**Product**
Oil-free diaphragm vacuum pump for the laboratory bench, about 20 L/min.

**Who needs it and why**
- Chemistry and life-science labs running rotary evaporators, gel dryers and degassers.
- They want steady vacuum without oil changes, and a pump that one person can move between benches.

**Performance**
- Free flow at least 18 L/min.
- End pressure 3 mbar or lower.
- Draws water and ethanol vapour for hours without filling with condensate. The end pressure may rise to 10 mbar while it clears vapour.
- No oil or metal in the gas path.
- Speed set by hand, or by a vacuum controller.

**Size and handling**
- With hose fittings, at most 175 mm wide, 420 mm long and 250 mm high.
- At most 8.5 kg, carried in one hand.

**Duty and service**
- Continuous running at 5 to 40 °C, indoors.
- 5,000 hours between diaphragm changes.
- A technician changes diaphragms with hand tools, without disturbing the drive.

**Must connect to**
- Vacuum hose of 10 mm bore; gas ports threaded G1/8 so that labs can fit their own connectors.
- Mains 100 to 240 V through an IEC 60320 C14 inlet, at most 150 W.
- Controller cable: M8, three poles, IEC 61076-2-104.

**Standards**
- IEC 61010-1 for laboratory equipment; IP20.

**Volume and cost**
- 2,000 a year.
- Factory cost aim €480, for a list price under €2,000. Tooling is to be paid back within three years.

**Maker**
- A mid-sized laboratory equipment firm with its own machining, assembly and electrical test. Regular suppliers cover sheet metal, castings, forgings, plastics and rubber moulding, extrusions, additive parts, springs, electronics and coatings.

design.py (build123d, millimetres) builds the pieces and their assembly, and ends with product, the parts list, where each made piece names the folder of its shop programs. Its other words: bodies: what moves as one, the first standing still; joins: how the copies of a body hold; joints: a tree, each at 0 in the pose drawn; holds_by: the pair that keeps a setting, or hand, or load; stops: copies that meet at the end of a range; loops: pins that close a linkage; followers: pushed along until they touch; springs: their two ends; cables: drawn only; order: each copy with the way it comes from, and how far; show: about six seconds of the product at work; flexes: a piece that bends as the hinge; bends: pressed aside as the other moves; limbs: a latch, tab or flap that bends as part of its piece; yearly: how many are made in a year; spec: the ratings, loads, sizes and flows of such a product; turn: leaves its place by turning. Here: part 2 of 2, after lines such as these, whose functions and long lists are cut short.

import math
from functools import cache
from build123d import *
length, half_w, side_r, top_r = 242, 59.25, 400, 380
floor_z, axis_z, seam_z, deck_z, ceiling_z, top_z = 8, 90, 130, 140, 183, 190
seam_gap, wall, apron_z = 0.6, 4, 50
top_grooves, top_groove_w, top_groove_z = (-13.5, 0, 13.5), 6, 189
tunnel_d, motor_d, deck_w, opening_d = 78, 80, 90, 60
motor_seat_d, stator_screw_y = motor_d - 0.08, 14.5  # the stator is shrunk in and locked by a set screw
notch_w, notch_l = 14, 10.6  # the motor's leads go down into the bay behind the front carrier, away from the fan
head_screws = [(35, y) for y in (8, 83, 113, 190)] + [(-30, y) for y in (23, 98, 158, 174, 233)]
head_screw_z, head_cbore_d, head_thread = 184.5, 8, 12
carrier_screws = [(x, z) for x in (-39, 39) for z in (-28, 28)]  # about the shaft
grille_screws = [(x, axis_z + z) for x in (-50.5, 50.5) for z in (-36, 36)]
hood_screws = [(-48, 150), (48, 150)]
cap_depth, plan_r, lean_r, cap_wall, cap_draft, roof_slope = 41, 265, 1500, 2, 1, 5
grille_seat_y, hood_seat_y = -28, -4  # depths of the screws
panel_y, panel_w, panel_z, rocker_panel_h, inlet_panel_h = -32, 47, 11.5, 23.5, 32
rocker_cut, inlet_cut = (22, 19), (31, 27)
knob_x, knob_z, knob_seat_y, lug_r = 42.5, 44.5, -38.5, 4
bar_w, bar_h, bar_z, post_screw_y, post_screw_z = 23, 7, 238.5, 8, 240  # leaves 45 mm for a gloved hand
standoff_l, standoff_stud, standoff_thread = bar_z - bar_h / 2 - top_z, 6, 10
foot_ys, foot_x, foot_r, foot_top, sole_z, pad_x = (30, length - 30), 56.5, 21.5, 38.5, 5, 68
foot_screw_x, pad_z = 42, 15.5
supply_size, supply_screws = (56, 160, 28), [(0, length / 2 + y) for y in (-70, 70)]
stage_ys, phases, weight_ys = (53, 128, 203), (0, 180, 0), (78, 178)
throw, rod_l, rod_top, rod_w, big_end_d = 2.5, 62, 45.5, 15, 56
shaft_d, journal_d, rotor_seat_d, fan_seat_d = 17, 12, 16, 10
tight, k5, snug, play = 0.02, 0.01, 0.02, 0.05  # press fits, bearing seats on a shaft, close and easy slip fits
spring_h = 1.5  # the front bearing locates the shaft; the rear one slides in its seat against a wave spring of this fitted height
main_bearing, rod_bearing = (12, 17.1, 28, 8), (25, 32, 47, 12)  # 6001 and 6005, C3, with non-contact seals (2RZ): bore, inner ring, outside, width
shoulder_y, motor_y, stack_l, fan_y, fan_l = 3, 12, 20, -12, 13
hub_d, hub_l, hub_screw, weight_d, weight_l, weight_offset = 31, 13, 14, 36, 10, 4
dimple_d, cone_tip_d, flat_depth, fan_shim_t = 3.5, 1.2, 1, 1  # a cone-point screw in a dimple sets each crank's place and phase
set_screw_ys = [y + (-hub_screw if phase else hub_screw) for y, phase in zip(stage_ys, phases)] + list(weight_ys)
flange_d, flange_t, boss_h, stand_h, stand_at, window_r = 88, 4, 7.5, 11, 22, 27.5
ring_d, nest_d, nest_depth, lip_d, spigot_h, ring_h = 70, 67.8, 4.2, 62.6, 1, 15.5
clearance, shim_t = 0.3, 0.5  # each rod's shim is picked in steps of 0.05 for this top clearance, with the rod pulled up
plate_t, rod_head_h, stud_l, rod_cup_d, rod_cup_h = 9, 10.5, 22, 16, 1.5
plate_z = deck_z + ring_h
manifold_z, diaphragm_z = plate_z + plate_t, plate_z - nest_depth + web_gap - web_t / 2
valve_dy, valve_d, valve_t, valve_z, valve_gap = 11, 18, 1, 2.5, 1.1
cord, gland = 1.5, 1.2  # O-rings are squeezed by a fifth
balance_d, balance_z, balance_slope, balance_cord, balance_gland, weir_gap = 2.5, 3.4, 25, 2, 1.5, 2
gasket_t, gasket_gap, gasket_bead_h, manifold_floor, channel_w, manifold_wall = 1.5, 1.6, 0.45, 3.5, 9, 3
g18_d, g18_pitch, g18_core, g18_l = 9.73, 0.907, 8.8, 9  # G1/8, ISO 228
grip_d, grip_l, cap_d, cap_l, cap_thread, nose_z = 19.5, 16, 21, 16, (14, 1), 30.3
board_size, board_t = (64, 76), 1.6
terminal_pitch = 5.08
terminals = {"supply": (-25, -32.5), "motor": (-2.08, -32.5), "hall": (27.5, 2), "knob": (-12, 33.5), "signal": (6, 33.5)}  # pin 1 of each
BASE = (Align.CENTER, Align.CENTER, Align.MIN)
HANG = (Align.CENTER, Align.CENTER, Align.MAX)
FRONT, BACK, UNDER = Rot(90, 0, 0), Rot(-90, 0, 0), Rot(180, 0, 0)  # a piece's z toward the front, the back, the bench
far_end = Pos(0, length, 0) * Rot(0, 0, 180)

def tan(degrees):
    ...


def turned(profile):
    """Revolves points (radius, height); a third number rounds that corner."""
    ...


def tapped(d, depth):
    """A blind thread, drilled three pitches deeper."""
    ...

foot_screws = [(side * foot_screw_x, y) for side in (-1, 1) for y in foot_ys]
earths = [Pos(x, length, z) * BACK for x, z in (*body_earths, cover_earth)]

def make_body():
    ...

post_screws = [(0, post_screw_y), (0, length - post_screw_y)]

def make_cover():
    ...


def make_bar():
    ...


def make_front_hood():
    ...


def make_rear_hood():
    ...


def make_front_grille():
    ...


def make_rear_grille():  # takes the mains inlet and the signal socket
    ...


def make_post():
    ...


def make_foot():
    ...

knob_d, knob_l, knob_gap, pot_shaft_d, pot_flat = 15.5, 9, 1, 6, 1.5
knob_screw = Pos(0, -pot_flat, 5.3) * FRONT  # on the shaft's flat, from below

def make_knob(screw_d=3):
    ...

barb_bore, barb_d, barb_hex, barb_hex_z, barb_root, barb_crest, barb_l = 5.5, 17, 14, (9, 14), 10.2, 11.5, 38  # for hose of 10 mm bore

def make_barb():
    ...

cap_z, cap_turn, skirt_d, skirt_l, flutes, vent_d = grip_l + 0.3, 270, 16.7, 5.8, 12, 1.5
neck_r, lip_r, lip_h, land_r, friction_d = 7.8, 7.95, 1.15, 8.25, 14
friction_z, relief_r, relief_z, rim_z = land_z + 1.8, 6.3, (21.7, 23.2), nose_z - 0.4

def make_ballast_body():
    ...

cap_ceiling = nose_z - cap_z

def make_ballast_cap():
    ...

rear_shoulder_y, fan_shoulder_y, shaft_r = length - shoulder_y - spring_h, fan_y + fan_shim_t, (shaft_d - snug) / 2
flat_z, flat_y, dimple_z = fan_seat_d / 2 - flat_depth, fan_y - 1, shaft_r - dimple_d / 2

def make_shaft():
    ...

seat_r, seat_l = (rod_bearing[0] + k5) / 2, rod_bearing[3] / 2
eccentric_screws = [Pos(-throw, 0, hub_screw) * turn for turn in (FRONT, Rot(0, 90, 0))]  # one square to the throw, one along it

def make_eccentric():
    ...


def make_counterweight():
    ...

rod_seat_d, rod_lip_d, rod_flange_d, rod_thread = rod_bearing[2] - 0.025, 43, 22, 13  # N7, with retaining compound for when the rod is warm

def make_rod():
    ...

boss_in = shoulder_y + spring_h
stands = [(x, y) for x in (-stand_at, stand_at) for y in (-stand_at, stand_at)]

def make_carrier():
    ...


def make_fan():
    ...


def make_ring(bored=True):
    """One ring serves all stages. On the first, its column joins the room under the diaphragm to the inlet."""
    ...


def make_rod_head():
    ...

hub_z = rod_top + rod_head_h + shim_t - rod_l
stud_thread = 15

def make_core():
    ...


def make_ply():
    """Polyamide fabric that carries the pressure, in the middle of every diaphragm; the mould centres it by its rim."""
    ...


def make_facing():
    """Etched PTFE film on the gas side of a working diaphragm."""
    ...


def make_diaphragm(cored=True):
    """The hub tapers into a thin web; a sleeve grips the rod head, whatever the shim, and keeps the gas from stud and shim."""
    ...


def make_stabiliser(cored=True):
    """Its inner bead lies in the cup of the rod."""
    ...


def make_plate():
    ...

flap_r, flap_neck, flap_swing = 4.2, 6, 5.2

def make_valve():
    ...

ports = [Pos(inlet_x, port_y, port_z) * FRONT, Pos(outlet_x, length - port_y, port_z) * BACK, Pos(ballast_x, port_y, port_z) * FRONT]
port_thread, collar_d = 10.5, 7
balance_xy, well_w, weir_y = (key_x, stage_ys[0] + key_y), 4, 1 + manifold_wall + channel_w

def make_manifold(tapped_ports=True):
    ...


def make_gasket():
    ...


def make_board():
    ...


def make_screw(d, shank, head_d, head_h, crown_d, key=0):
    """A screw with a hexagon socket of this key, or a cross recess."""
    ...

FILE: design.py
def make_set_screw(d, shank, tip_d=0):
    tip_r = tip_d / 2 or 0.38 * d
    with BuildPart() as screw:
        add(turned([(0, -shank), (tip_r, -shank), (d / 2, d / 2 - tip_r - shank), (d / 2, 0), (0, 0)]))
        with BuildSketch():
            RegularPolygon(d / 4, 6, major_radius=False)
        extrude(amount=-0.6 * d, mode=Mode.SUBTRACT)
    return screw.part


def make_standoff():
    with BuildPart() as standoff:
        with BuildSketch():
            RegularPolygon(4, 6, major_radius=False)
        extrude(amount=standoff_l)
        Cylinder(2.5, standoff_stud, align=HANG)
        with Locations((0, 0, standoff_l)):
            add(tapped(5, standoff_thread), mode=Mode.SUBTRACT)
    return standoff.part


def make_washer(bore, outside, thickness, z=0):
    return turned([(bore / 2, z), (outside / 2, z), (outside / 2, z + thickness), (bore / 2, z + thickness)])


def race(ring, width, play=0):
    """The deep groove in an inner ring, or with play the balls that run in it."""
    return [(ring / 2 + play, width * 0.7), (ring / 2 - 1 + play, width / 2), (ring / 2 + play, width * 0.3)]


def make_inner_ring(bore, ring, outside, width):
    return turned([(ring / 2, 0), (bore / 2, 0), (bore / 2, width), (ring / 2, width), *race(ring, width)])


def make_outer_ring(bore, ring, outside, width):
    r = (ring + outside) / 4 + 1
    return turned([(ring / 2 + play, 0.3), (r, 0.3), (r, 0), (outside / 2, 0), (outside / 2, width), (r, width), (r, width - 0.3), (ring / 2 + play, width - 0.3), *race(ring, width, play)])


def make_wave_spring(bore=22, outside=27, thickness=0.3, waves=3):
    rise, angles = (spring_h + 0.2 - thickness) / 2, [k * math.pi / 18 for k in range(36)]
    edges = [Edge.make_spline([(d / 2 * math.cos(a), d / 2 * math.sin(a), (spring_h - thickness) / 2 + rise * math.sin(waves * a)) for a in angles], periodic=True) for d in (bore, outside)]
    return Solid.extrude(Face.make_surface_from_curves(*edges), (0, 0, thickness))


def make_o_ring(bore, cord=cord):
    with BuildPart() as ring:
        Torus((bore + cord) / 2, cord / 2)
    return ring.part


def make_nut(d, flats):
    with BuildPart() as nut:
        with BuildSketch():
            RegularPolygon(flats / 2, 6, major_radius=False)
            Circle(d / 2, mode=Mode.SUBTRACT)
        extrude(amount=2)
    return nut.part


def make_pad():
    barbs = [(r, sole_z + z) for low in (2, 4.5) for r, z in ((2.9, low), (3.4, low))]
    return turned([(0, 0), (6, 0), (7, 1), (7, sole_z), (2.9, sole_z), *barbs, (2.5, sole_z + 7), (0, sole_z + 7)])


tie_bore = 6


def make_cable_clip():
    """A stick-on mount with its cable tie drawn tight round the leads."""
    with BuildPart() as clip:
        Box(10, 10, 1, align=BASE)
        Box(6, 5, 2.5, align=BASE)
        with Locations(Pos(0, 0, 2 + tie_bore / 2) * FRONT):
            Cylinder(tie_bore / 2 + 1, 2.5)
            Hole(tie_bore / 2)
    return clip.part


grommet_w, grommet_wall, grommet_lip = 6.2, 5, 1.2


def make_grommet():
    with BuildPart() as grommet:
        for z, h, out in ((-grommet_lip, grommet_lip, grommet_lip), (0, grommet_wall, 0), (grommet_wall, grommet_lip, grommet_lip)):
            with BuildSketch(Plane.XY.offset(z)):
                SlotOverall(notch_w + 2 * out, grommet_w + 2 * out)
                SlotOverall(notch_w - 3, grommet_w - 3, mode=Mode.SUBTRACT)
            extrude(amount=h)
    return grommet.part


def make_stator():
    return turned([(22.5, 0), (motor_d / 2, 0), (motor_d / 2, stack_l), (36, stack_l), (36, stack_l + 5), (24, stack_l + 5), (24, stack_l), (22.5, stack_l)]) + make_washer(48, 72, 5, -5)


def make_supply():
    w, l, h = supply_size
    with BuildPart() as supply:
        with Locations((0, length / 2, 0)):
            Box(w, l, h, align=BASE)
            with Locations((0, -l / 2 - 4, 4), (0, l / 2 + 4, 4)):  # mains terminals in front, 24 V behind
                Box(30, 8, 12, align=BASE)
        with Locations(supply_screws):
            Cylinder(1.5, 6, align=BASE, mode=Mode.SUBTRACT)
    return supply.part


def snap_in(flange, cut, depth, tabs):
    """A panel part: flange on z = 0, body through the cut-out, a catch on each side behind the panel, and flat tabs."""
    w, h = cut[0] - 0.3, cut[1] - 0.3
    with BuildPart() as part:
        Box(*flange, align=BASE)
        Box(w, h, depth, align=HANG)
        with BuildSketch(Plane.XZ):
            Polygon((-w / 2 - 0.65, -cap_wall), (-w / 2, -cap_wall - 5), (w / 2, -cap_wall - 5), (w / 2 + 0.65, -cap_wall), align=None)
        extrude(amount=3, both=True)
        with Locations([(x, y, -depth) for x, y in tabs]):
            Box(0.8, 4.8, 7, align=HANG)
    return part.part


pole_xs = (-5, 5)
switch_tabs, inlet_tabs, switch_depth, inlet_depth = [(x, y) for x in pole_xs for y in (-4.5, 4.5)], [(-7, -3), (7, -3), (0, 5)], 14, 22
rocker_pivot, rocker_throw, rocker_back, rocker_room, bezel_h = 3, 24, 1.5, (19.4, 15.6), 5

# In each pole of the switch a sprung plunger in the rocker's stem rides over the fulcrum of a contact blade and tips it
pole_room, pole_floor, fulcrum_z, fulcrum_w, ledge_y = (5, 13.2), -12.5, -10, 2, 4
contact_size, contact_tilt, contact_y, contact_d = (4.8, 13, 0.6), 12, 5.5, 2
stem_d, stem_l, plunger_d, plunger_l = 4.6, 10, 3, 6
coil_wire, coil_d, coil_free, coil_rate = 0.35, 2.8, 9, 1.3
plunger_reach = ((rocker_pivot - fulcrum_z) * math.cos(math.radians(contact_tilt)) - contact_size[2] - plunger_d / 2) / math.cos(math.radians(contact_tilt + rocker_throw / 2))
coil_l = plunger_reach + plunger_d / 2 - plunger_l


def make_switch():
    w, h = rocker_room
    ridge = rocker_pivot - rocker_back / math.cos(math.radians(rocker_throw / 2))
    with BuildPart() as switch:
        add(snap_in((24, 21, bezel_h), rocker_cut, switch_depth, switch_tabs))
        with BuildSketch(Plane.YZ):  # the rocker's back lands on a sloping ledge at each end of its throw
            Polygon((-h / 2, bezel_h), *[(y, ridge - abs(y) * tan(rocker_throw / 2)) for y in (-h / 2, -ledge_y, ledge_y, h / 2)], (h / 2, bezel_h), align=None)
        extrude(amount=w / 2, both=True, mode=Mode.SUBTRACT)
        with Locations(Pos(0, 0, rocker_pivot) * Rot(0, 90, 0)):
            Cylinder(1.05, 21.4, mode=Mode.SUBTRACT)
        with Locations([(x, 0, pole_floor) for x in pole_xs]):
            Box(*pole_room, bezel_h - pole_floor, align=BASE, mode=Mode.SUBTRACT)
        with BuildSketch(*[Plane.YZ.offset(x) for x in pole_xs]):  # the upper tabs end in the fulcrums
            Polygon((-fulcrum_w / 2, pole_floor), (fulcrum_w / 2, pole_floor), (0, fulcrum_z), align=None)
        extrude(amount=pole_room[0] / 2, both=True)
        with Locations([Pos(x, 0, fulcrum_z) * Rot(-side * contact_tilt, 0, 0) * Pos(0, side * contact_y) for x in pole_xs for side in (-1, 1)]):
            Cylinder(contact_d / 2, contact_d, align=HANG)  # the lower tabs' contacts, and opposite them the open blades' rests
    return switch.part


def make_rocker():
    with BuildPart() as rocker:
        with BuildSketch(Plane.YZ):
            with BuildLine():
                Polyline((-6.6, 4.6), (-7, -rocker_back), (7, -rocker_back), (6.6, 4.6))
                ThreePointArc((6.6, 4.6), (0, 3.6), (-6.6, 4.6))
            make_face()
        extrude(amount=9.5, both=True)
        Cylinder(1, 21, rotation=(0, 90, 0))
        with Locations([(x, 0) for x in pole_xs]):
            Cylinder(stem_d / 2, stem_l, align=HANG)
            Cylinder(plunger_d / 2 + play, stem_l, align=HANG, mode=Mode.SUBTRACT)
    return rocker.part


def make_plunger():
    with BuildPart() as plunger:
        with Locations((0, 0, plunger_l - plunger_d / 2)):
            Cylinder(plunger_d / 2, plunger_l - plunger_d / 2, align=HANG)
            Sphere(plunger_d / 2)
    return plunger.part


def make_contact_blade():
    with BuildPart() as blade:
        Box(*contact_size, align=BASE)
    return blade.part


def make_mains_inlet():  # IEC 60320 C14 with a fuse drawer
    with BuildPart() as inlet:
        add(snap_in((35, 30, 2.5), inlet_cut, inlet_depth, inlet_tabs))
        with BuildSketch(Plane.XY.offset(2.5)):
            Polygon((-12.2, -4), (12.2, -4), (12.2, 7), (7.2, 12.2), (-7.2, 12.2), (-12.2, 7), align=None)
        extrude(amount=-17, mode=Mode.SUBTRACT)
        with Locations((-7, 2, -14.5), (7, 2, -14.5)):
            Box(2, 4, 12, align=BASE)
        with Locations((0, 6, -14.5)):
            Box(2, 4, 15, align=BASE)
        with Locations((0, -9.5, 2.5)):
            Box(25, 7, 1, align=BASE)
    return inlet.part


def make_lug():
    return Pos(0, lug_r + 0.5, -cap_wall) * Box(2, 1.6, 1.5, align=BASE)


def make_potentiometer():
    return turned([(0, -12), (5.7, -12), (5.7, -cap_wall), (3.5, -cap_wall), (3.5, 3), (3.05, 3), (3.05, -6), (0, -6)]) + make_lug()


def make_spindle():
    with BuildPart() as spindle:
        with Locations((0, 0, -6)):
            Cylinder(pot_shaft_d / 2, 6 + knob_gap + knob_l - 2, align=BASE)
        with Locations((0, -pot_flat - 2, 3.2)):
            Box(8, 4, 8, align=BASE, mode=Mode.SUBTRACT)
    return spindle.part


def make_signal_socket():  # M8 x 1 coupling, IEC 61076-2-104
    return turned([(0, -12), (5.5, -12), (5.5, -cap_wall), (4, -cap_wall), (4, 9), (2.8, 9), (2.8, 2), (0, 2)]) + make_lug()


# ---------------------------------------------------------------- places

ends = [Pos(), far_end]
stages = [Pos(0, y, 0) for y in stage_ys]
cranks = [Pos(0, y, axis_z) * Rot(0, 0, phase) * Pos(throw, 0, 0) for y, phase in zip(stage_ys, phases)]
rods = [crank * Rot(0, -math.degrees(math.asin(throw / rod_l)), 0) for crank in cranks]
carriers = [end * Pos(0, 0, axis_z) * FRONT for end in ends]
feet = [Pos(0, y, 0) * Rot(0, 0, turn) for turn in (0, 180) for y in foot_ys]
knob_at = Pos(knob_x, knob_seat_y, knob_z) * FRONT
dial = knob_at * Rot(0, 0, 20)
switch_at = Pos(0, panel_y, panel_z + rocker_panel_h / 2) * FRONT
rocker_at = switch_at * Pos(0, 0, rocker_pivot) * Rot(-rocker_throw / 2, 0, 0)
stems = [rocker_at * Pos(x, 0, 0) * UNDER for x in pole_xs]
fulcrums = [switch_at * Pos(x, 0, fulcrum_z) * Rot(contact_tilt, 0, 0) for x in pole_xs]
inlet_at = far_end * Pos(0, panel_y, panel_z + inlet_panel_h / 2) * FRONT
board_at = carriers[1] * Pos(0, 0, stand_h)
valves = [stage * Pos(0, dy, plate_z + valve_z + rise) for stage in stages for dy, rise in ((-valve_dy, valve_gap - valve_t), (valve_dy, 0))]
clip_ys, lead_y = (20, length - 20), notch_l - grommet_w / 2
webs = [stage * Pos(0, 0, diaphragm_z) for stage in stages]
stabiliser_at = webs[0] * Pos(0, 0, -ring_h)
main_bearings = [carriers[0] * Pos(0, 0, -shoulder_y), carriers[1] * Pos(0, 0, -boss_in)]
fan_at = Pos(0, fan_y, axis_z) * FRONT

if __name__ == "__main__":
    post, foot, pad, barb, carrier, eccentric, weight, rod = make_post(), make_foot(), make_pad(), make_barb(), make_carrier(), make_eccentric(), make_counterweight(), make_rod()
    ring, rod_head, core, diaphragm, plate, valve = make_ring(), make_rod_head(), make_core(), make_diaphragm(), make_plate(), make_valve()
    main_inner, main_outer = make_inner_ring(*main_bearing), make_outer_ring(*main_bearing)
    rod_inner, rod_outer = make_inner_ring(*rod_bearing), make_outer_ring(*rod_bearing)
    ply, facing, clip, cone_screw = make_ply(), make_facing(), make_cable_clip(), make_set_screw(5, 8, cone_tip_d)
    shim, set_screw, port_seal = make_washer(6.1, 12, shim_t), make_set_screw(5, 8), make_o_ring(12)
    head_screw, post_screw, foot_screw = make_screw(4, 55, 7, 4, 6.3, 3), make_screw(5, 12, 9.5, 2.75, 3.9, 3), make_screw(5, 10, 9.5, 2.75, 3.9, 3)
    grille_screw, hood_screw, carrier_screw = make_screw(3.9, 38, 7.4, 3.2, 5), make_screw(3.9, 16, 7.4, 3.2, 5), make_screw(5, 16, 8.5, 5, 7.7, 4)
    small_screw, earth_screw = make_screw(3, 8, 5.6, 2.4, 3.2), make_screw(4, 8, 8, 3.1, 4.9)
    coil, plunger, contact_blade = make_washer(coil_d - 2 * coil_wire, coil_d, coil_l), make_plunger(), make_contact_blade()
    assembly = Compound(children=[
        Location() * make_body(),  # Body-1
        Location() * make_cover(),  # Cover-1
        Location() * make_front_hood(),  # Front hood-1
        far_end * make_rear_hood(),  # Rear hood-1
        Location() * make_front_grille(),  # Front grille-1
        far_end * make_rear_grille(),  # Rear grille-1
        Pos(0, 0, bar_z) * make_bar(),  # Handle bar-1
        *[end * post for end in ends],  # Handle post
        *[place * foot for place in feet],  # Foot
        *[place * Pos(pad_x, 0, 0) * pad for place in feet],  # Foot pad
        *[port * barb for port in ports[:2]],  # Hose barb
        *[port * Pos(0, 0, gland / 2) * port_seal for port in ports],  # Port seal
        ports[2] * make_ballast_body(),  # Ballast body-1
        ports[2] * Pos(0, 0, cap_z) * make_ballast_cap(),  # Ballast cap-1
        ports[2] * Pos(0, 0, nose_z - gland / 2) * make_o_ring(4),  # Ballast seal-1
        ports[2] * Pos(0, 0, friction_z) * make_o_ring(friction_d),  # Friction ring-1
        Pos(0, 0, axis_z) * make_shaft(),  # Shaft-1
        *[place * carrier for place in carriers],  # Bearing carrier
        *[place * main_inner for place in main_bearings],  # Main bearing inner ring
        *[place * main_outer for place in main_bearings],  # Main bearing outer ring
        main_bearings[1] * Pos(0, 0, main_bearing[3]) * make_wave_spring(),  # Wave spring-1
        Pos(0, motor_y, axis_z) * BACK * make_stator(),  # Motor stator-1
        Pos(0, motor_y, axis_z) * BACK * make_washer(rotor_seat_d, 44, stack_l),  # Motor rotor-1
        Pos(0, lead_y, axis_z - flange_d / 2) * make_grommet(),  # Grommet-1
        fan_at * make_washer(10.1, 16, fan_shim_t, -fan_shim_t),  # Fan shim-1
        fan_at * make_fan(),  # Fan-1
        fan_at * Pos(0, 0, fan_l) * make_washer(4.3, 12, 1),  # Fan washer-1
        fan_at * Pos(0, 0, fan_l + 1) * make_screw(4, 10, 7.6, 2.2, 3.1, 2.5),  # Fan screw-1
        *[crank * BACK * eccentric for crank in cranks],  # Eccentric
        *[Pos(-weight_offset, y, axis_z) * Rot(0, 0, 180) * BACK * weight for y in weight_ys],  # Counterweight
        *[Pos(0, y, axis_z + dimple_z + cone_tip_d / 2 + 8) * cone_screw for y in set_screw_ys],  # Set screw
        *[crank * BACK * eccentric_screws[1] * Pos(0, 0, shaft_r + 8) * set_screw for crank in cranks],  # Lock screw
        Pos(0, stator_screw_y, axis_z + motor_d / 2 + 8) * set_screw,  # Stator screw-1
        *[crank * BACK * Pos(0, 0, -seat_l) * rod_inner for crank in cranks],  # Rod bearing inner ring
        *[crank * BACK * Pos(0, 0, -seat_l) * rod_outer for crank in cranks],  # Rod bearing outer ring
        *[place * rod for place in rods],  # Connecting rod
        *[place * Pos(0, 0, rod_top) * rod_head for place in rods],  # Rod head
        *[place * Pos(0, 0, rod_top + rod_head_h) * shim for place in rods],  # Shim
        *[place * Pos(0, 0, rod_l) * core for place in rods],  # Diaphragm core
        *[place * diaphragm for place in webs],  # Diaphragm
        *[place * facing for place in webs],  # Diaphragm facing
        stabiliser_at * make_stabiliser(),  # Stabilising diaphragm-1
        *[place * ply for place in (*webs, stabiliser_at)],  # Diaphragm ply
        *[stage * Pos(0, 0, deck_z) * ring for stage in stages],  # Spacer ring
        *[stage * Pos(0, 0, plate_z) * plate for stage in stages],  # Intermediate plate
        *[place * valve for place in valves],  # Valve plate
        Pos(*balance_xy, manifold_z - balance_gland / 2) * make_o_ring(3, balance_cord),  # Balance seal-1
        Pos(0, 0, manifold_z) * make_manifold(),  # Manifold-1
        Pos(0, 0, ceiling_z - gasket_t) * make_gasket(),  # Manifold gasket-1
        Pos(0, 0, floor_z + wall) * make_supply(),  # Power supply-1
        *[Pos(x, y, pad_z) * clip for x in (-foot_screw_x, foot_screw_x) for y in clip_ys],  # Cable clip
        board_at * make_board(),  # Driver board-1
        switch_at * make_switch(),  # Mains switch-1
        rocker_at * make_rocker(),  # Mains rocker-1
        *[stem * coil for stem in stems],  # Switch spring
        *[stem * Pos(0, 0, coil_l) * plunger for stem in stems],  # Switch plunger
        *[place * contact_blade for place in fulcrums],  # Contact blade
        inlet_at * make_mains_inlet(),  # Mains inlet-1
        knob_at * make_potentiometer(),  # Potentiometer-1
        dial * make_spindle(),  # Potentiometer spindle-1
        knob_at * make_nut(7, 10),  # Potentiometer nut-1
        dial * Pos(0, 0, knob_gap) * make_knob(),  # Speed knob-1
        dial * Pos(0, 0, knob_gap) * knob_screw * Pos(0, 0, 6) * make_set_screw(3, 6),  # Knob screw-1
        far_end * knob_at * make_signal_socket(),  # Signal socket-1
        far_end * knob_at * make_nut(8, 11),  # Socket nut-1
        *[earth * make_washer(4.3, 8, 0.8) for earth in earths],  # Earth lug
        *[earth * Pos(0, 0, 0.8) * earth_screw for earth in earths],  # Earth screw
        *[Pos(x, y, head_screw_z) * head_screw for x, y in head_screws],  # Head screw
        *[Pos(x, y, top_groove_z) * make_washer(5.3, 10, 1) for x, y in post_screws],  # Post washer
        *[Pos(x, y, top_z) * make_standoff() for x, y in post_screws],  # Post spacer
        *[Pos(x, y, post_screw_z) * post_screw for x, y in post_screws],  # Post screw
        *[end * Pos(x, hood_seat_y, z) * FRONT * hood_screw for end in ends for x, z in hood_screws],  # Hood screw
        *[end * Pos(x, grille_seat_y, z) * FRONT * grille_screw for end in ends for x, z in grille_screws],  # Grille screw
        *[place * Pos(x, y, flange_t) * carrier_screw for place in carriers for x, y in carrier_screws],  # Carrier screw
        *[Pos(x, y, sole_z) * UNDER * foot_screw for x, y in foot_screws],  # Foot screw
        *[Pos(x, y, floor_z) * UNDER * small_screw for x, y in supply_screws],  # Supply screw
        *[board_at * Pos(x, y, board_t) * small_screw for x, y in stands],  # Board screw
    ])


def each(name, first, last=None):
    """Names of copies: each("Shim", 3) gives the first three, each("Shim", 2, 3) the second and third."""
    return [f"{name}-{k}" for k in (range(first, last + 1) if last else range(1, first + 1))]


def made(material, finish, **more):
    return {"material": material, "finish": finish, **more}


def thread(male, d, pitch, start, end):
    return {"male": male, "d": d, "pitch": pitch, "from": list(start), "to": list(end)}


def at(place, x=0, y=0, z=0):
    return [round(v, 3) for v in (place * Pos(x, y, z)).position]


def unit(name, finish, material, grams, **more):
    return {"bought": name, "finish": finish, "material": material, "grams": grams, **more}


DARK, BLACK, WHITE = "#2b3246 plastic", "#1b1e26 plastic", "#f4f4ee plastic"
stub_thread = thread(True, g18_d, g18_pitch, (0, 0, -2), (0, 0, -g18_l))
made_pieces = {
    "Body": made("aluminium 6063-T6", "#e9ecf3 anodised"),
    "Cover": made("aluminium 6063-T6", "#e9ecf3 anodised"),
    "Handle bar": made("aluminium 6063-T6", "#15171d anodised"),
    "Front hood": made("PC-ABS V0", DARK),
    "Rear hood": made("PC-ABS V0", DARK),
    "Front grille": made("PC-ABS V0", DARK),
    "Rear grille": made("PC-ABS V0", DARK),
    "Handle post": made("PA6-GF30", DARK),
    "Foot": made("PA6-GF30", BLACK),
    "Speed knob": made("ABS", DARK, threads=[thread(False, 3, 0.5, at(knob_screw, z=6), at(knob_screw))]),
    "Hose barb": made("PVDF", WHITE, threads=[stub_thread]),
    "Ballast body": made("PVDF", WHITE, threads=[stub_thread, thread(True, *cap_thread, (0, 0, relief_z[1]), (0, 0, rim_z))]),
    "Ballast cap": made("PP", DARK, threads=[thread(False, *cap_thread, (0, 0, skirt_l), (0, 0, cap_ceiling))]),
    "Shaft": made("steel C45", "blackened steel"),
    "Eccentric": made("free-cutting steel 11SMnPb30", "blackened steel"),
    "Counterweight": made("free-cutting steel 11SMnPb30", "blackened steel"),
    "Connecting rod": made("aluminium A380", "aluminium", threads=[thread(False, 6, 1, (0, 0, rod_top - rod_cup_h), (0, 0, rod_top - rod_thread))]),
    "Bearing carrier": made("aluminium A380", "aluminium"),
    "Fan": made("PA6-GF30", "#59627a plastic"),
    "Spacer ring": made("PPS-GF40", "#26252a plastic"),
    "Rod head": made("PPS-GF40", "#26252a plastic"),
    "Diaphragm core": made("stainless steel 303", "stainless steel", threads=[thread(True, 6, 1, (0, 0, hub_z - stud_l + stud_thread), (0, 0, hub_z - stud_l))]),
    "Diaphragm": made("rubber FKM", "black rubber"),
    "Diaphragm facing": made("PTFE", WHITE, flexible=True),
    "Diaphragm ply": made("fabric", "white fabric"),
    "Stabilising diaphragm": made("rubber FKM", "black rubber"),
    "Intermediate plate": made("PPS-GF40", "#26252a plastic"),
    "Valve plate": made("rubber FKM", "black rubber"),
    "Manifold": made("PPS-GF40", "#26252a plastic", threads=[thread(False, g18_d, g18_pitch, at(Pos(0, 0, -manifold_z) * p), at(Pos(0, 0, -manifold_z) * p, z=-port_thread)) for p in ports]),
    "Manifold gasket": made("rubber FKM", "black rubber"),
    "Driver board": made("FR4", "green plastic"),
}
MOTOR, POT = "frameless brushless motor 24 V 100 W 2700 rpm with Hall sensors and 120 C thermal switch, 80 x 20", "potentiometer 10k linear, M7 bush, 6 mm flatted shaft"
SWITCH = f"two-pole rocker switch 250 V 6 A with green lamp, operating force 5 N, plunger springs {coil_rate} N/mm, free length {coil_free}"
bought_pieces = {
    "Motor stator": unit(MOTOR, "steel", "steel", 620),
    "Motor rotor": unit(MOTOR, "steel", "steel", 190),
    "Power supply": unit("enclosed power supply 100-240 V to 24 V 120 W", "aluminium", "aluminium", 350, threads=[thread(False, 3, 0.5, (x, y, 0), (x, y, 6)) for x, y in supply_screws]),
    "Mains switch": unit(SWITCH, "black plastic", "PA6", 6),
    "Mains rocker": unit(SWITCH, "#4cd337 plastic", "PC", 2),
    "Switch spring": unit(SWITCH, "steel", "spring steel", 0.06),
    "Switch plunger": unit(SWITCH, "white plastic", "PA6", 0.05),
    "Contact blade": unit(SWITCH, "silver", "copper", 0.35),
    "Mains inlet": unit("mains inlet IEC 60320 C14 250 V with fuse T2A, snap-in", "black plastic", "PA6", 18),
    "Potentiometer": unit(POT, "steel", "steel", 6, threads=[thread(True, 7, 0.75, (0, 0, 3), (0, 0, -cap_wall))]),
    "Potentiometer spindle": unit(POT, "aluminium", "aluminium", 1),
    "Potentiometer nut": unit("panel nut M7x0.75", "chrome", "brass", 1, threads=[thread(False, 7, 0.75, (0, 0, 2), (0, 0, 0))]),
    "Signal socket": unit("panel socket M8x1, three poles, 30 V", "chrome", "brass", 6, threads=[thread(True, 8, 1, (0, 0, 9), (0, 0, 0))]),
    "Socket nut": unit("panel nut M8x1", "chrome", "brass", 1, threads=[thread(False, 8, 1, (0, 0, 2), (0, 0, 0))]),
    "Wave spring": unit("wave spring washer 22 x 27 x 0.3 for a 28 mm bearing, free height 3, 60 N at 1.5", "steel", "spring steel", 0.5, flexible=True),
    "Set screw": unit("set screw with cone point ISO 4027 M5x8", "blackened steel", "steel", 0.8, threads=[thread(True, 5, 0.8, (0, 0, 0), (0, 0, -6))]),
    "Fan shim": unit("shim DIN 988 10x16x1", "steel", "steel", 1),
    "Cable clip": unit("self-adhesive cable tie mount 10 x 10, with a 2.5 mm tie", "white plastic", "PA6", 0.5),
    "Grommet": unit("oval rubber grommet 14 x 6, for a wall of 5", "black rubber", "rubber", 0.6),
    "Foot pad": unit("push-in rubber foot 14 x 5, barbed stem for a hole of 6", "black rubber", "rubber", 1),
    "Shim": unit("shim DIN 988 6x12x0.5", "stainless steel", "stainless steel 304", 0.3),
    "Post spacer": unit("hexagon standoff M5 x 45, male and female", "zinc steel", "steel", 19,
                        threads=[thread(True, 5, 0.8, (0, 0, 0), (0, 0, -standoff_stud)), thread(False, 5, 0.8, (0, 0, standoff_l), (0, 0, standoff_l - standoff_thread))]),
    "Fan washer": unit("washer ISO 7093 M4", "zinc steel", "steel", 1),
    "Earth lug": unit("toothed ring terminal M4", "chrome", "brass", 0.25),
    **{name: {"bought": f"ORING {size}", "material": "rubber FKM"} for name, size in (("Port seal", "12x1.5"), ("Ballast seal", "4x1.5"), ("Balance seal", "3x2"), ("Friction ring", "14x1.5"))},
    **{f"{name} bearing {ring} ring": {"bought": f"BEARING {size}"} for name, size in (("Main", 6001), ("Rod", 6005)) for ring in ("inner", "outer")},
    # Set screws and the screws of fan, carriers, head, handle and feet go in with medium threadlocker.
    # The head screws take 1.2 N m, from the middle outward; the others that clamp plastic 0.3 to 0.7
    **{name: {"bought": size} for name, size in (
        ("Stator screw", "ISO4026 M5x8"), ("Knob screw", "ISO4026 M3x6"), ("Post washer", "ISO7089 M5"),
        ("Foot screw", "ISO7380 M5x10"), ("Fan screw", "ISO7380 M4x10"), ("Carrier screw", "ISO4762 M5x16"),
        ("Lock screw", "ISO4026 M5x8"), ("Supply screw", "ISO7045 M3x8"), ("Board screw", "ISO7045 M3x8"), ("Earth screw", "ISO7045 M4x8"))},
    "Head screw": {"bought": "ISO4762 M4x55", "finish": "stainless steel"},
    "Post screw": {"bought": "ISO7380 M5x12", "finish": "stainless steel"},
    "Hood screw": {"bought": "TAPPING 3.9x16", "finish": "blackened steel"},
    "Grille screw": {"bought": "TAPPING 3.9x38", "finish": "blackened steel"},
}

X, Y, Z, NY, NZ = [1, 0, 0], [0, 1, 0], [0, 0, 1], [0, -1, 0], [0, 0, -1]


def put(copies, way, travel, **more):
    return {"put": [copies] if isinstance(copies, str) else copies, "from": way, "travel": travel, **more}


def rod_group(k):
    way = NY if phases[k - 1] else Y
    return {"group": f"rod {k}", "steps": [{"put": [f"Connecting rod-{k}"]}, put(bearing("Rod", k), way, 25), put(f"Eccentric-{k}", way, 25),
                                           put(f"Lock screw-{k}", list(Plane(cranks[k - 1]).x_dir), 12)]}


def bearing(kind, k):
    return [f"{kind} bearing inner ring-{k}", f"{kind} bearing outer ring-{k}"]


def wire(d, colour, *points):
    """A lead through these points, passing each along the line from the one before to the one after."""
    ways = [(Vector(b) - Vector(a)).normalized() for a, b in zip((points[0], *points), (*points[1:], points[-1]))]
    return {"d": d, "finish": f"{colour} plastic", "through": [["frame", list(p), list(way)] for p, way in zip(points, ways)]}


def on_board(name, pin=0, z=5):
    x, y = terminals[name]
    return at(board_at, x + pin * terminal_pitch, y, board_t + z)


def tied(side, dx, dz):
    """A lead's way through the two ties on one side of the bay, from front to back."""
    return [(side * foot_screw_x + dx, y + dy, pad_z + 2 + tie_bore / 2 + dz) for y in clip_ys for dy in (-4, 4)]


supply_front, supply_back, supply_z = (length - supply_size[1]) / 2 - 8, (length + supply_size[1]) / 2 + 8, floor_z + wall + 10
EARTH = "#9acd32"

cables = [  # flat tabs take insulated receptacles; mains leads are tied on the left of the bay, the others on the right
    *[lead for colour, side, z in (("brown", -1, 25), ("blue", 1, 29)) for lead in (
        wire(2.8, colour, at(switch_at, 5 * side, 4.5, -switch_depth - 6), (5 * side, -2, 28), (-14, 4 + side, z), (-34, 7 + side, z - 3), *tied(-1, 1.4 * side, -0.8),
             (-34, 234 + side, z - 3), (-14, 237 + side, z), at(inlet_at, -7 * side, -3, -inlet_depth - 6)),
        wire(2.2, colour, at(switch_at, 5 * side, -4.5, -switch_depth - 6), (5 * side, 5, 19), (6 * side, 22, supply_z), (6 * side, supply_front, supply_z)))],
    wire(2.2, EARTH, at(inlet_at, 0, 5, -inlet_depth - 6), (2, 238, 33), (20, 235, 35), (34, 240, 38), (41, 247, 44), (48, 247, 70), (47, 247, 105), (47, 256, 120), (43, 250, 128), at(earths[0], y=3.5, z=0.4)),
    wire(2.2, EARTH, at(earths[1], y=-3.5, z=0.4), (-42, 246, 143), at(earths[2], x=3.5, z=0.4)),
    wire(2.8, EARTH, (-12, supply_front, supply_z), (-12, 24, supply_z), (-22, 12, 22), (-36, 11, 22), *tied(-1, 0, 1.6),
         (-41, 238, 27), (-41, 246, 40), (-48, 247, 70), (-47, 247, 105), (-47, 256, 120), (-43, 250, 128), at(earths[1], y=3.5, z=0.4)),
    *[wire(2.4, colour, (x, supply_back, supply_z), (x + 6, 222, 30), (x + 21, 238, 43), (x + 23, 252, 47), on_board("supply", pin)) for colour, pin, x in (("red", 0, 10), ("black", 1, 7))],
    *[wire(2, colour, (x, lead_y, 56), (x, lead_y, 44), (x + 8, lead_y, 36 - pin), (34, 8, 24 - pin), *tied(1, *offset),
           (40, 238, 28 + pin), (35, 250, 43 + pin), (26, 261, 48 + pin), (on_board("motor", pin)[0] + 3, 262, 49 + pin), on_board("motor", pin))
      for colour, pin, x, offset in (("yellow", 0, 4, (0, 2)), ("green", 1, 1.8, (1.1, -1.7)), ("blue", 2, -0.4, (-1.1, -1.7)))],
    wire(3, "grey", (-3.4, lead_y, 56), (-3.4, lead_y, 44), (5, lead_y, 32), (33, 9, 19), *tied(1, -1.5, 0.3),
         (37, 238, 28), (32, 252, 42), (24, 266, 49), (-26, 267, 52), (-35, 266, 85), on_board("hall")),
    wire(3, "grey", at(knob_at, z=-12), (42.5, -12, 41), (43, 4, 27), *tied(1, 1.5, 0.3), (43.5, 240, 28), (44, 262, 52), (38, 267, 100), (18, 267, 122), on_board("knob")),
    wire(3, "grey", at(far_end * knob_at, z=-12), (-42.5, 261, 47), (-40, 262, 70), (-36, 268, 108), (-13, 267, 122), on_board("signal")),
]

switch_parts = ["Mains switch-1", "Mains rocker-1", *each("Switch spring", 2), *each("Switch plunger", 2), *each("Contact blade", 2)]
order = [
    # The stator is shrunk into the bare, heated body
    {"put": ["Body-1"]}, put("Motor stator-1", NY, 70), put("Stator screw-1", Z, 15), put("Grommet-1", NY, 15),
    {"put": ["Counterweight-1"], "path": [[0, stage_ys[0] - weight_ys[0], 0], [0, 0, 80]]},
    {"put": ["Counterweight-2"], "path": [[0, stage_ys[2] - weight_ys[1], 0], [0, 0, 80]]},
    *[step for k in (1, 2, 3) for step in (rod_group(k), {"put": [f"@rod {k}"], "path": [[throw if phases[k - 1] else -throw, 0, 0], [0, 0, 90]]})],
    # Rotor and bearings are pressed on by their bores. The front carrier rides in on four guide studs in its screws' holes, which keeps the rotor off the stator
    {"group": "drive", "steps": [{"put": ["Shaft-1"]}, put("Motor rotor-1", NY, 60), put(bearing("Main", 1), NY, 30), put("Bearing carrier-1", NY, 35)]},
    put("@drive", NY, 260), put(each("Carrier screw", 4), NY, 25),
    put(bearing("Main", 2), Y, 15), put("Wave spring-1", Y, 10), put("Bearing carrier-2", Y, 20), put(each("Carrier screw", 5, 8), Y, 25),
    # With the shaft located, the set screws draw the cranks to their dimples; a quarter turn then brings the lock screws under the openings
    put(each("Set screw", 5), Z, 50), put("Fan shim-1", NY, 20), put("Fan-1", NY, 20), put("Fan washer-1", NY, 5), put("Fan screw-1", NY, 15),
    {"group": "stabiliser", "steps": [{"put": ["Diaphragm ply-4"]}, put("Stabilising diaphragm-1", Z, 15)]},
    put("@stabiliser", Z, 15), put(each("Spacer ring", 3), Z, 15), put(each("Rod head", 3), Z, 30), put(each("Shim", 3), Z, 20),
    *[step for k in (1, 2, 3) for step in (
        {"group": f"diaphragm {k}", "steps": [{"put": [f"Diaphragm core-{k}"]}, put(f"Diaphragm-{k}", Z, 15), put(f"Diaphragm ply-{k}", Z, 5), put(f"Diaphragm facing-{k}", Z, 5)]},
        put(f"@diaphragm {k}", list(Plane(rods[k - 1]).z_dir), 35))],
    put(each("Intermediate plate", 3), Z, 15), put(each("Valve plate", 6), Z, 10), put("Balance seal-1", Z, 10), put("Manifold-1", Z, 15),
    put("Manifold gasket-1", Z, 10), put("Cover-1", Z, 60), put(each("Head screw", 9), Z, 65),
    put("Power supply-1", Y, 220), put(each("Supply screw", 2), NZ, 12), put(["Cable clip-1", "Cable clip-3"], NY, 30), put(["Cable clip-2", "Cable clip-4"], Y, 30),
    put("Driver board-1", Y, 10), put(each("Board screw", 4), Y, 12),
    put(each("Earth lug", 3), Y, 10), put(each("Earth screw", 3), Y, 12),
    {"group": "front panel", "steps": [{"put": ["Front grille-1"]}, put(switch_parts, NY, 35), put(["Potentiometer-1", "Potentiometer spindle-1"], Y, 55),
                                       put("Potentiometer nut-1", NY, 12), put("Speed knob-1", NY, 12), put("Knob screw-1", list(Plane(dial * knob_screw).z_dir), 8)]},
    {"group": "rear panel", "steps": [{"put": ["Rear grille-1"]}, put("Mains inlet-1", Y, 45), put("Signal socket-1", NY, 50), put("Socket nut-1", Y, 12)]},
    put("@front panel", NY, 45), put("@rear panel", Y, 45), put(each("Grille screw", 4), NY, 55), put(each("Grille screw", 5, 8), Y, 55),
    put("Front hood-1", NY, 45), put("Rear hood-1", Y, 45), put(each("Hood screw", 2), NY, 55), put(each("Hood screw", 3, 4), Y, 55),
    *[step for k, (fitting, way) in enumerate((("Hose barb-1", -1), ("Hose barb-2", 1), ("Ballast body-1", -1)), 1) for step in (
        {"group": f"fitting {k}", "steps": [{"put": [fitting]}, put(f"Port seal-{k}", [0, -way, 0], 12)]}, put(f"@fitting {k}", [0, way, 0], 25))],
    put(["Ballast seal-1", "Friction ring-1"], NY, 15), put("Ballast cap-1", NY, 20),
    {"group": "handle", "steps": [{"put": ["Handle bar-1"]}, put("Handle post-1", NY, 25), put("Handle post-2", Y, 25)]},
    put(each("Post washer", 2), Z, 5), put(each("Post spacer", 2), Z, 10), put("@handle", Z, 55), put(each("Post screw", 2), Z, 20),
    put(each("Foot", 2), X, 30), put(each("Foot", 3, 4), [-1, 0, 0], 30), put(each("Foot screw", 4), NZ, 15), put(each("Foot pad", 4), NZ, 15),
]

flaps = {f"{('inlet', 'outlet')[k % 2]} valve {k // 2 + 1}": {"of": f"Valve plate-{k + 1}", "box": [[-flap_r, -flap_r - 0.05, -1], [flap_r + 0.05, flap_r + 0.05, 2]], "range": [0, flap_swing],
                                                              "at": at(place, -flap_r, 0, valve_t / 2), "axis": (Y, NY)[k % 2]} for k, place in enumerate(valves)}

product = {
    "name": "Three-stage diaphragm vacuum pump",
    "yearly": 2000,
    "pieces": {**{name: {"folder": name.lower().replace(" ", "_"), **piece} for name, piece in made_pieces.items()}, **bought_pieces},
    "bodies": {
        "frame": ["Body-1"],
        "shaft": ["Shaft-1", "Motor rotor-1", "Fan-1", "Fan shim-1", "Fan washer-1", "Fan screw-1", *each("Eccentric", 3), *each("Counterweight", 2), *each("Set screw", 5), *each("Lock screw", 3),
                  *each("Main bearing inner ring", 2), *each("Rod bearing inner ring", 3)],
        **{f"rod {k}": [f"{name}-{k}" for name in ("Connecting rod", "Rod bearing outer ring", "Rod head", "Shim", "Diaphragm core", "Diaphragm", "Diaphragm ply", "Diaphragm facing")] for k in (1, 2, 3)},
        "rocker": ["Mains rocker-1", *each("Switch spring", 2)], "knob": ["Speed knob-1", "Knob screw-1", "Potentiometer spindle-1"], "ballast cap": ["Ballast cap-1"],
        **{f"plunger {k}": [f"Switch plunger-{k}"] for k in (1, 2)}, **{f"contact {k}": [f"Contact blade-{k}"] for k in (1, 2)},
    },
    "joins": [["Motor stator-1", "Body-1", "press"], ["Motor rotor-1", "Shaft-1", "press"], *[[clip, "Body-1", "glue"] for clip in each("Cable clip", 4)],
              ["Mains switch-1", "Front grille-1", "snap"], ["Mains inlet-1", "Rear grille-1", "snap"],
              *[[f"Foot pad-{k}", f"Foot-{k}", "press"] for k in (1, 2, 3, 4)],
              *[[ring, "Shaft-1", "press"] for ring in each("Main bearing inner ring", 2)], ["Main bearing outer ring-1", "Bearing carrier-1", "glue"],
              ["Stabilising diaphragm-1", "Diaphragm ply-4", "overmould"],
              *[join for k in (1, 2, 3) for join in ([f"Rod bearing inner ring-{k}", f"Eccentric-{k}", "press"], [f"Rod bearing outer ring-{k}", f"Connecting rod-{k}", "press"],
                                                     *[[f"Diaphragm-{k}", f"Diaphragm {insert}-{k}", "overmould"] for insert in ("core", "ply", "facing")])]],
    "joints": [
        {"name": "shaft", "type": "hinge", "on": "frame", "moves": "shaft", "at": [0, length / 2, axis_z], "axis": Y},
        *[{"name": f"stroke {k}", "type": "turn-slide", "on": "frame", "moves": f"rod {k}", "at": at(place, z=rod_l), "axis": Z, "about": Y, "flexes": f"Diaphragm-{k}",
           "range": {"slide": [-throw - 0.1, throw + 0.1], "turn": [-4.7, 0.1] if phases[k - 1] else [-0.1, 4.7]}} for k, place in enumerate(rods, 1)],
        {"name": "switch", "type": "hinge", "on": "frame", "moves": "rocker", "at": at(switch_at, z=rocker_pivot), "axis": X, "range": [0, rocker_throw], "holds_by": ["Switch plunger-1", "Contact blade-1"]},
        *[{"name": f"plunger {k}", "type": "slide", "on": "rocker", "moves": f"plunger {k}", "at": at(stem, z=coil_l), "axis": list(Plane(stem).z_dir), "range": [-1, 0]} for k, stem in enumerate(stems, 1)],
        *[{"name": f"contact {k}", "type": "hinge", "on": "frame", "moves": f"contact {k}", "at": at(place), "axis": X, "range": [-2 * contact_tilt, 0]} for k, place in enumerate(fulcrums, 1)],
        {"name": "speed", "type": "hinge", "on": "frame", "moves": "knob", "at": at(knob_at), "axis": Y, "range": [-245, 25], "holds_by": ["Potentiometer-1", "Potentiometer spindle-1"]},
        {"name": "ballast", "type": "screw", "on": "frame", "moves": "ballast cap", "at": at(ports[2], z=nose_z), "axis": NY, "pitch": cap_thread[1], "range": [0, cap_turn],
         "holds_by": ["Friction ring-1", "Ballast cap-1"]},
    ],
    "stops": [{"joint": "ballast", "at": end, "between": ["Ballast cap-1", "Ballast body-1"]} for end in (0, cap_turn)]
             + [{"joint": "switch", "at": end, "between": ["Mains rocker-1", "Mains switch-1"]} for end in (0, rocker_throw)],
    "springs": [{"copy": f"Switch spring-{k}", "from": ["rocker", at(stem)], "to": [f"plunger {k}", at(stem, z=coil_l)]} for k, stem in enumerate(stems, 1)],
    "followers": [follower for k in (1, 2) for follower in ({"joint": f"plunger {k}", "between": [f"Switch plunger-{k}", f"Contact blade-{k}"], "toward": 1},
                                                            {"joint": f"contact {k}", "between": [f"Contact blade-{k}", f"Switch plunger-{k}"], "toward": -1})],
    "loops": [{"between": [f"rod {k}", "shaft"], "at": at(crank), "axis": Y} for k, crank in enumerate(cranks, 1)],
    "bends": [[layer, part] for layer in ("Stabilising diaphragm-1", "Diaphragm ply-4") for part in ("Rod head-1", "Connecting rod-1")]
             + [[f"Diaphragm {layer}-{k}", f"{part}-{k}"] for k in (1, 2, 3) for layer in ("ply", "facing") for part in ("Intermediate plate", "Spacer ring")],
    "limbs": [{"name": name, **flap} for name, flap in flaps.items()],
    "cables": cables,
    "order": order,
    "spec": {
        "size": [156, 380, 246], "grams": 7400, "volts": 230, "watts": 120, "ip": 20, "rpm": 2700, "bar": 0.5, "range_c": [5, 40],
        "mates": [["Manifold-1", "G1/8"]],
        "wetted": [*each("Hose barb", 2), "Ballast body-1", "Manifold-1", "Manifold gasket-1", *each("Intermediate plate", 3), *each("Valve plate", 6), *each("Diaphragm", 3),
                   *each("Diaphragm facing", 3), *each("Port seal", 3), "Ballast seal-1", "Ballast cap-1", "Balance seal-1", "Stabilising diaphragm-1", "Spacer ring-1", "Rod head-1"],
        "meets": ["water", "ethanol"],
        "loads": [{"on": "Handle bar-1", "newtons": 83, "way": Z}, {"on": "Hose barb-1", "newtons": 50, "way": Y}, {"in": "Manifold-1", "bar": 0.5}],
        "flows": [{"of": "air", "bar": 0.5, "in": at(ports[0], z=barb_l - 2), "out": at(ports[1], z=barb_l - 2), "open": dict.fromkeys(flaps, flap_swing), "shut": dict.fromkeys(flaps, 0)}],
        "acts": [
            {"act": "lift", "mate": "bench", "grip": "Handle bar-1", "at": [0, length / 2, bar_z], "by": ["weight"], "curve": [[0, 0], [1, 73], [100, 73]], "source": "worked"},
            {"act": "hose on barb", "mate": "vacuum hose, 10 mm bore", "grip": "Hose barb-1", "at": at(ports[0], z=barb_l), "hold": "Body-1", "by": ["hose stretched over the crests"],
             "curve": [[0, 0], [5, 20], [11, 30], [17, 40], [23, 48]], "source": "worked"},
            {"act": "plug in the mains cord", "mate": "IEC 60320 C13 plug", "grip": "Mains inlet-1", "at": at(inlet_at), "hold": "Body-1", "by": ["contact springs of the plug"],
             "curve": [[0, 0], [3, 10], [6, 30], [17, 25]], "source": "worked"},
            {"act": "switch the mains rocker", "joint": "switch", "from": 0, "to": rocker_throw, "grip": "Mains rocker-1", "at": at(switch_at, y=-5.5, z=8), "hold": "Body-1",
             "by": [*each("Switch spring", 2), *[[f"Switch plunger-{k}", f"Contact blade-{k}"] for k in (1, 2)]],
             "curve": [[0, 5], [5, 4.6], [10, 3.8], [12, 1.1], [14, -1.3], [23.5, -2.3], [rocker_throw, 0]], "source": "worked"},
            {"act": "set the speed", "joint": "speed", "from": 25, "to": -245, "grip": "Speed knob-1", "at": at(knob_at, z=6), "hold": "Body-1",
             "by": ["grease"], "curve": [[25, 20], [20, 15], [-240, 15], [-245, 30]], "source": "worked"},
            {"act": "open the gas ballast", "joint": "ballast", "from": 0, "to": cap_turn, "grip": "Ballast cap-1", "at": at(ports[2], x=cap_d / 2, z=cap_z + 11), "hold": "Body-1",
             "by": [["Ballast cap-1", "Friction ring-1"], ["Ballast cap-1", "Ballast seal-1"]], "curve": [[0, 120], [110, 65], [cap_turn, 60]], "source": "worked"},
        ],
    },
    "show": [{"light": True, "seconds": 0.5}, {"move": {"speed": -120}, "seconds": 1}, {"move": {"shaft": -720}, "seconds": 3, "steady": True}, {"move": {"ballast": cap_turn}, "seconds": 1}, {"move": {"switch": rocker_throw}, "seconds": 0.5}],
}
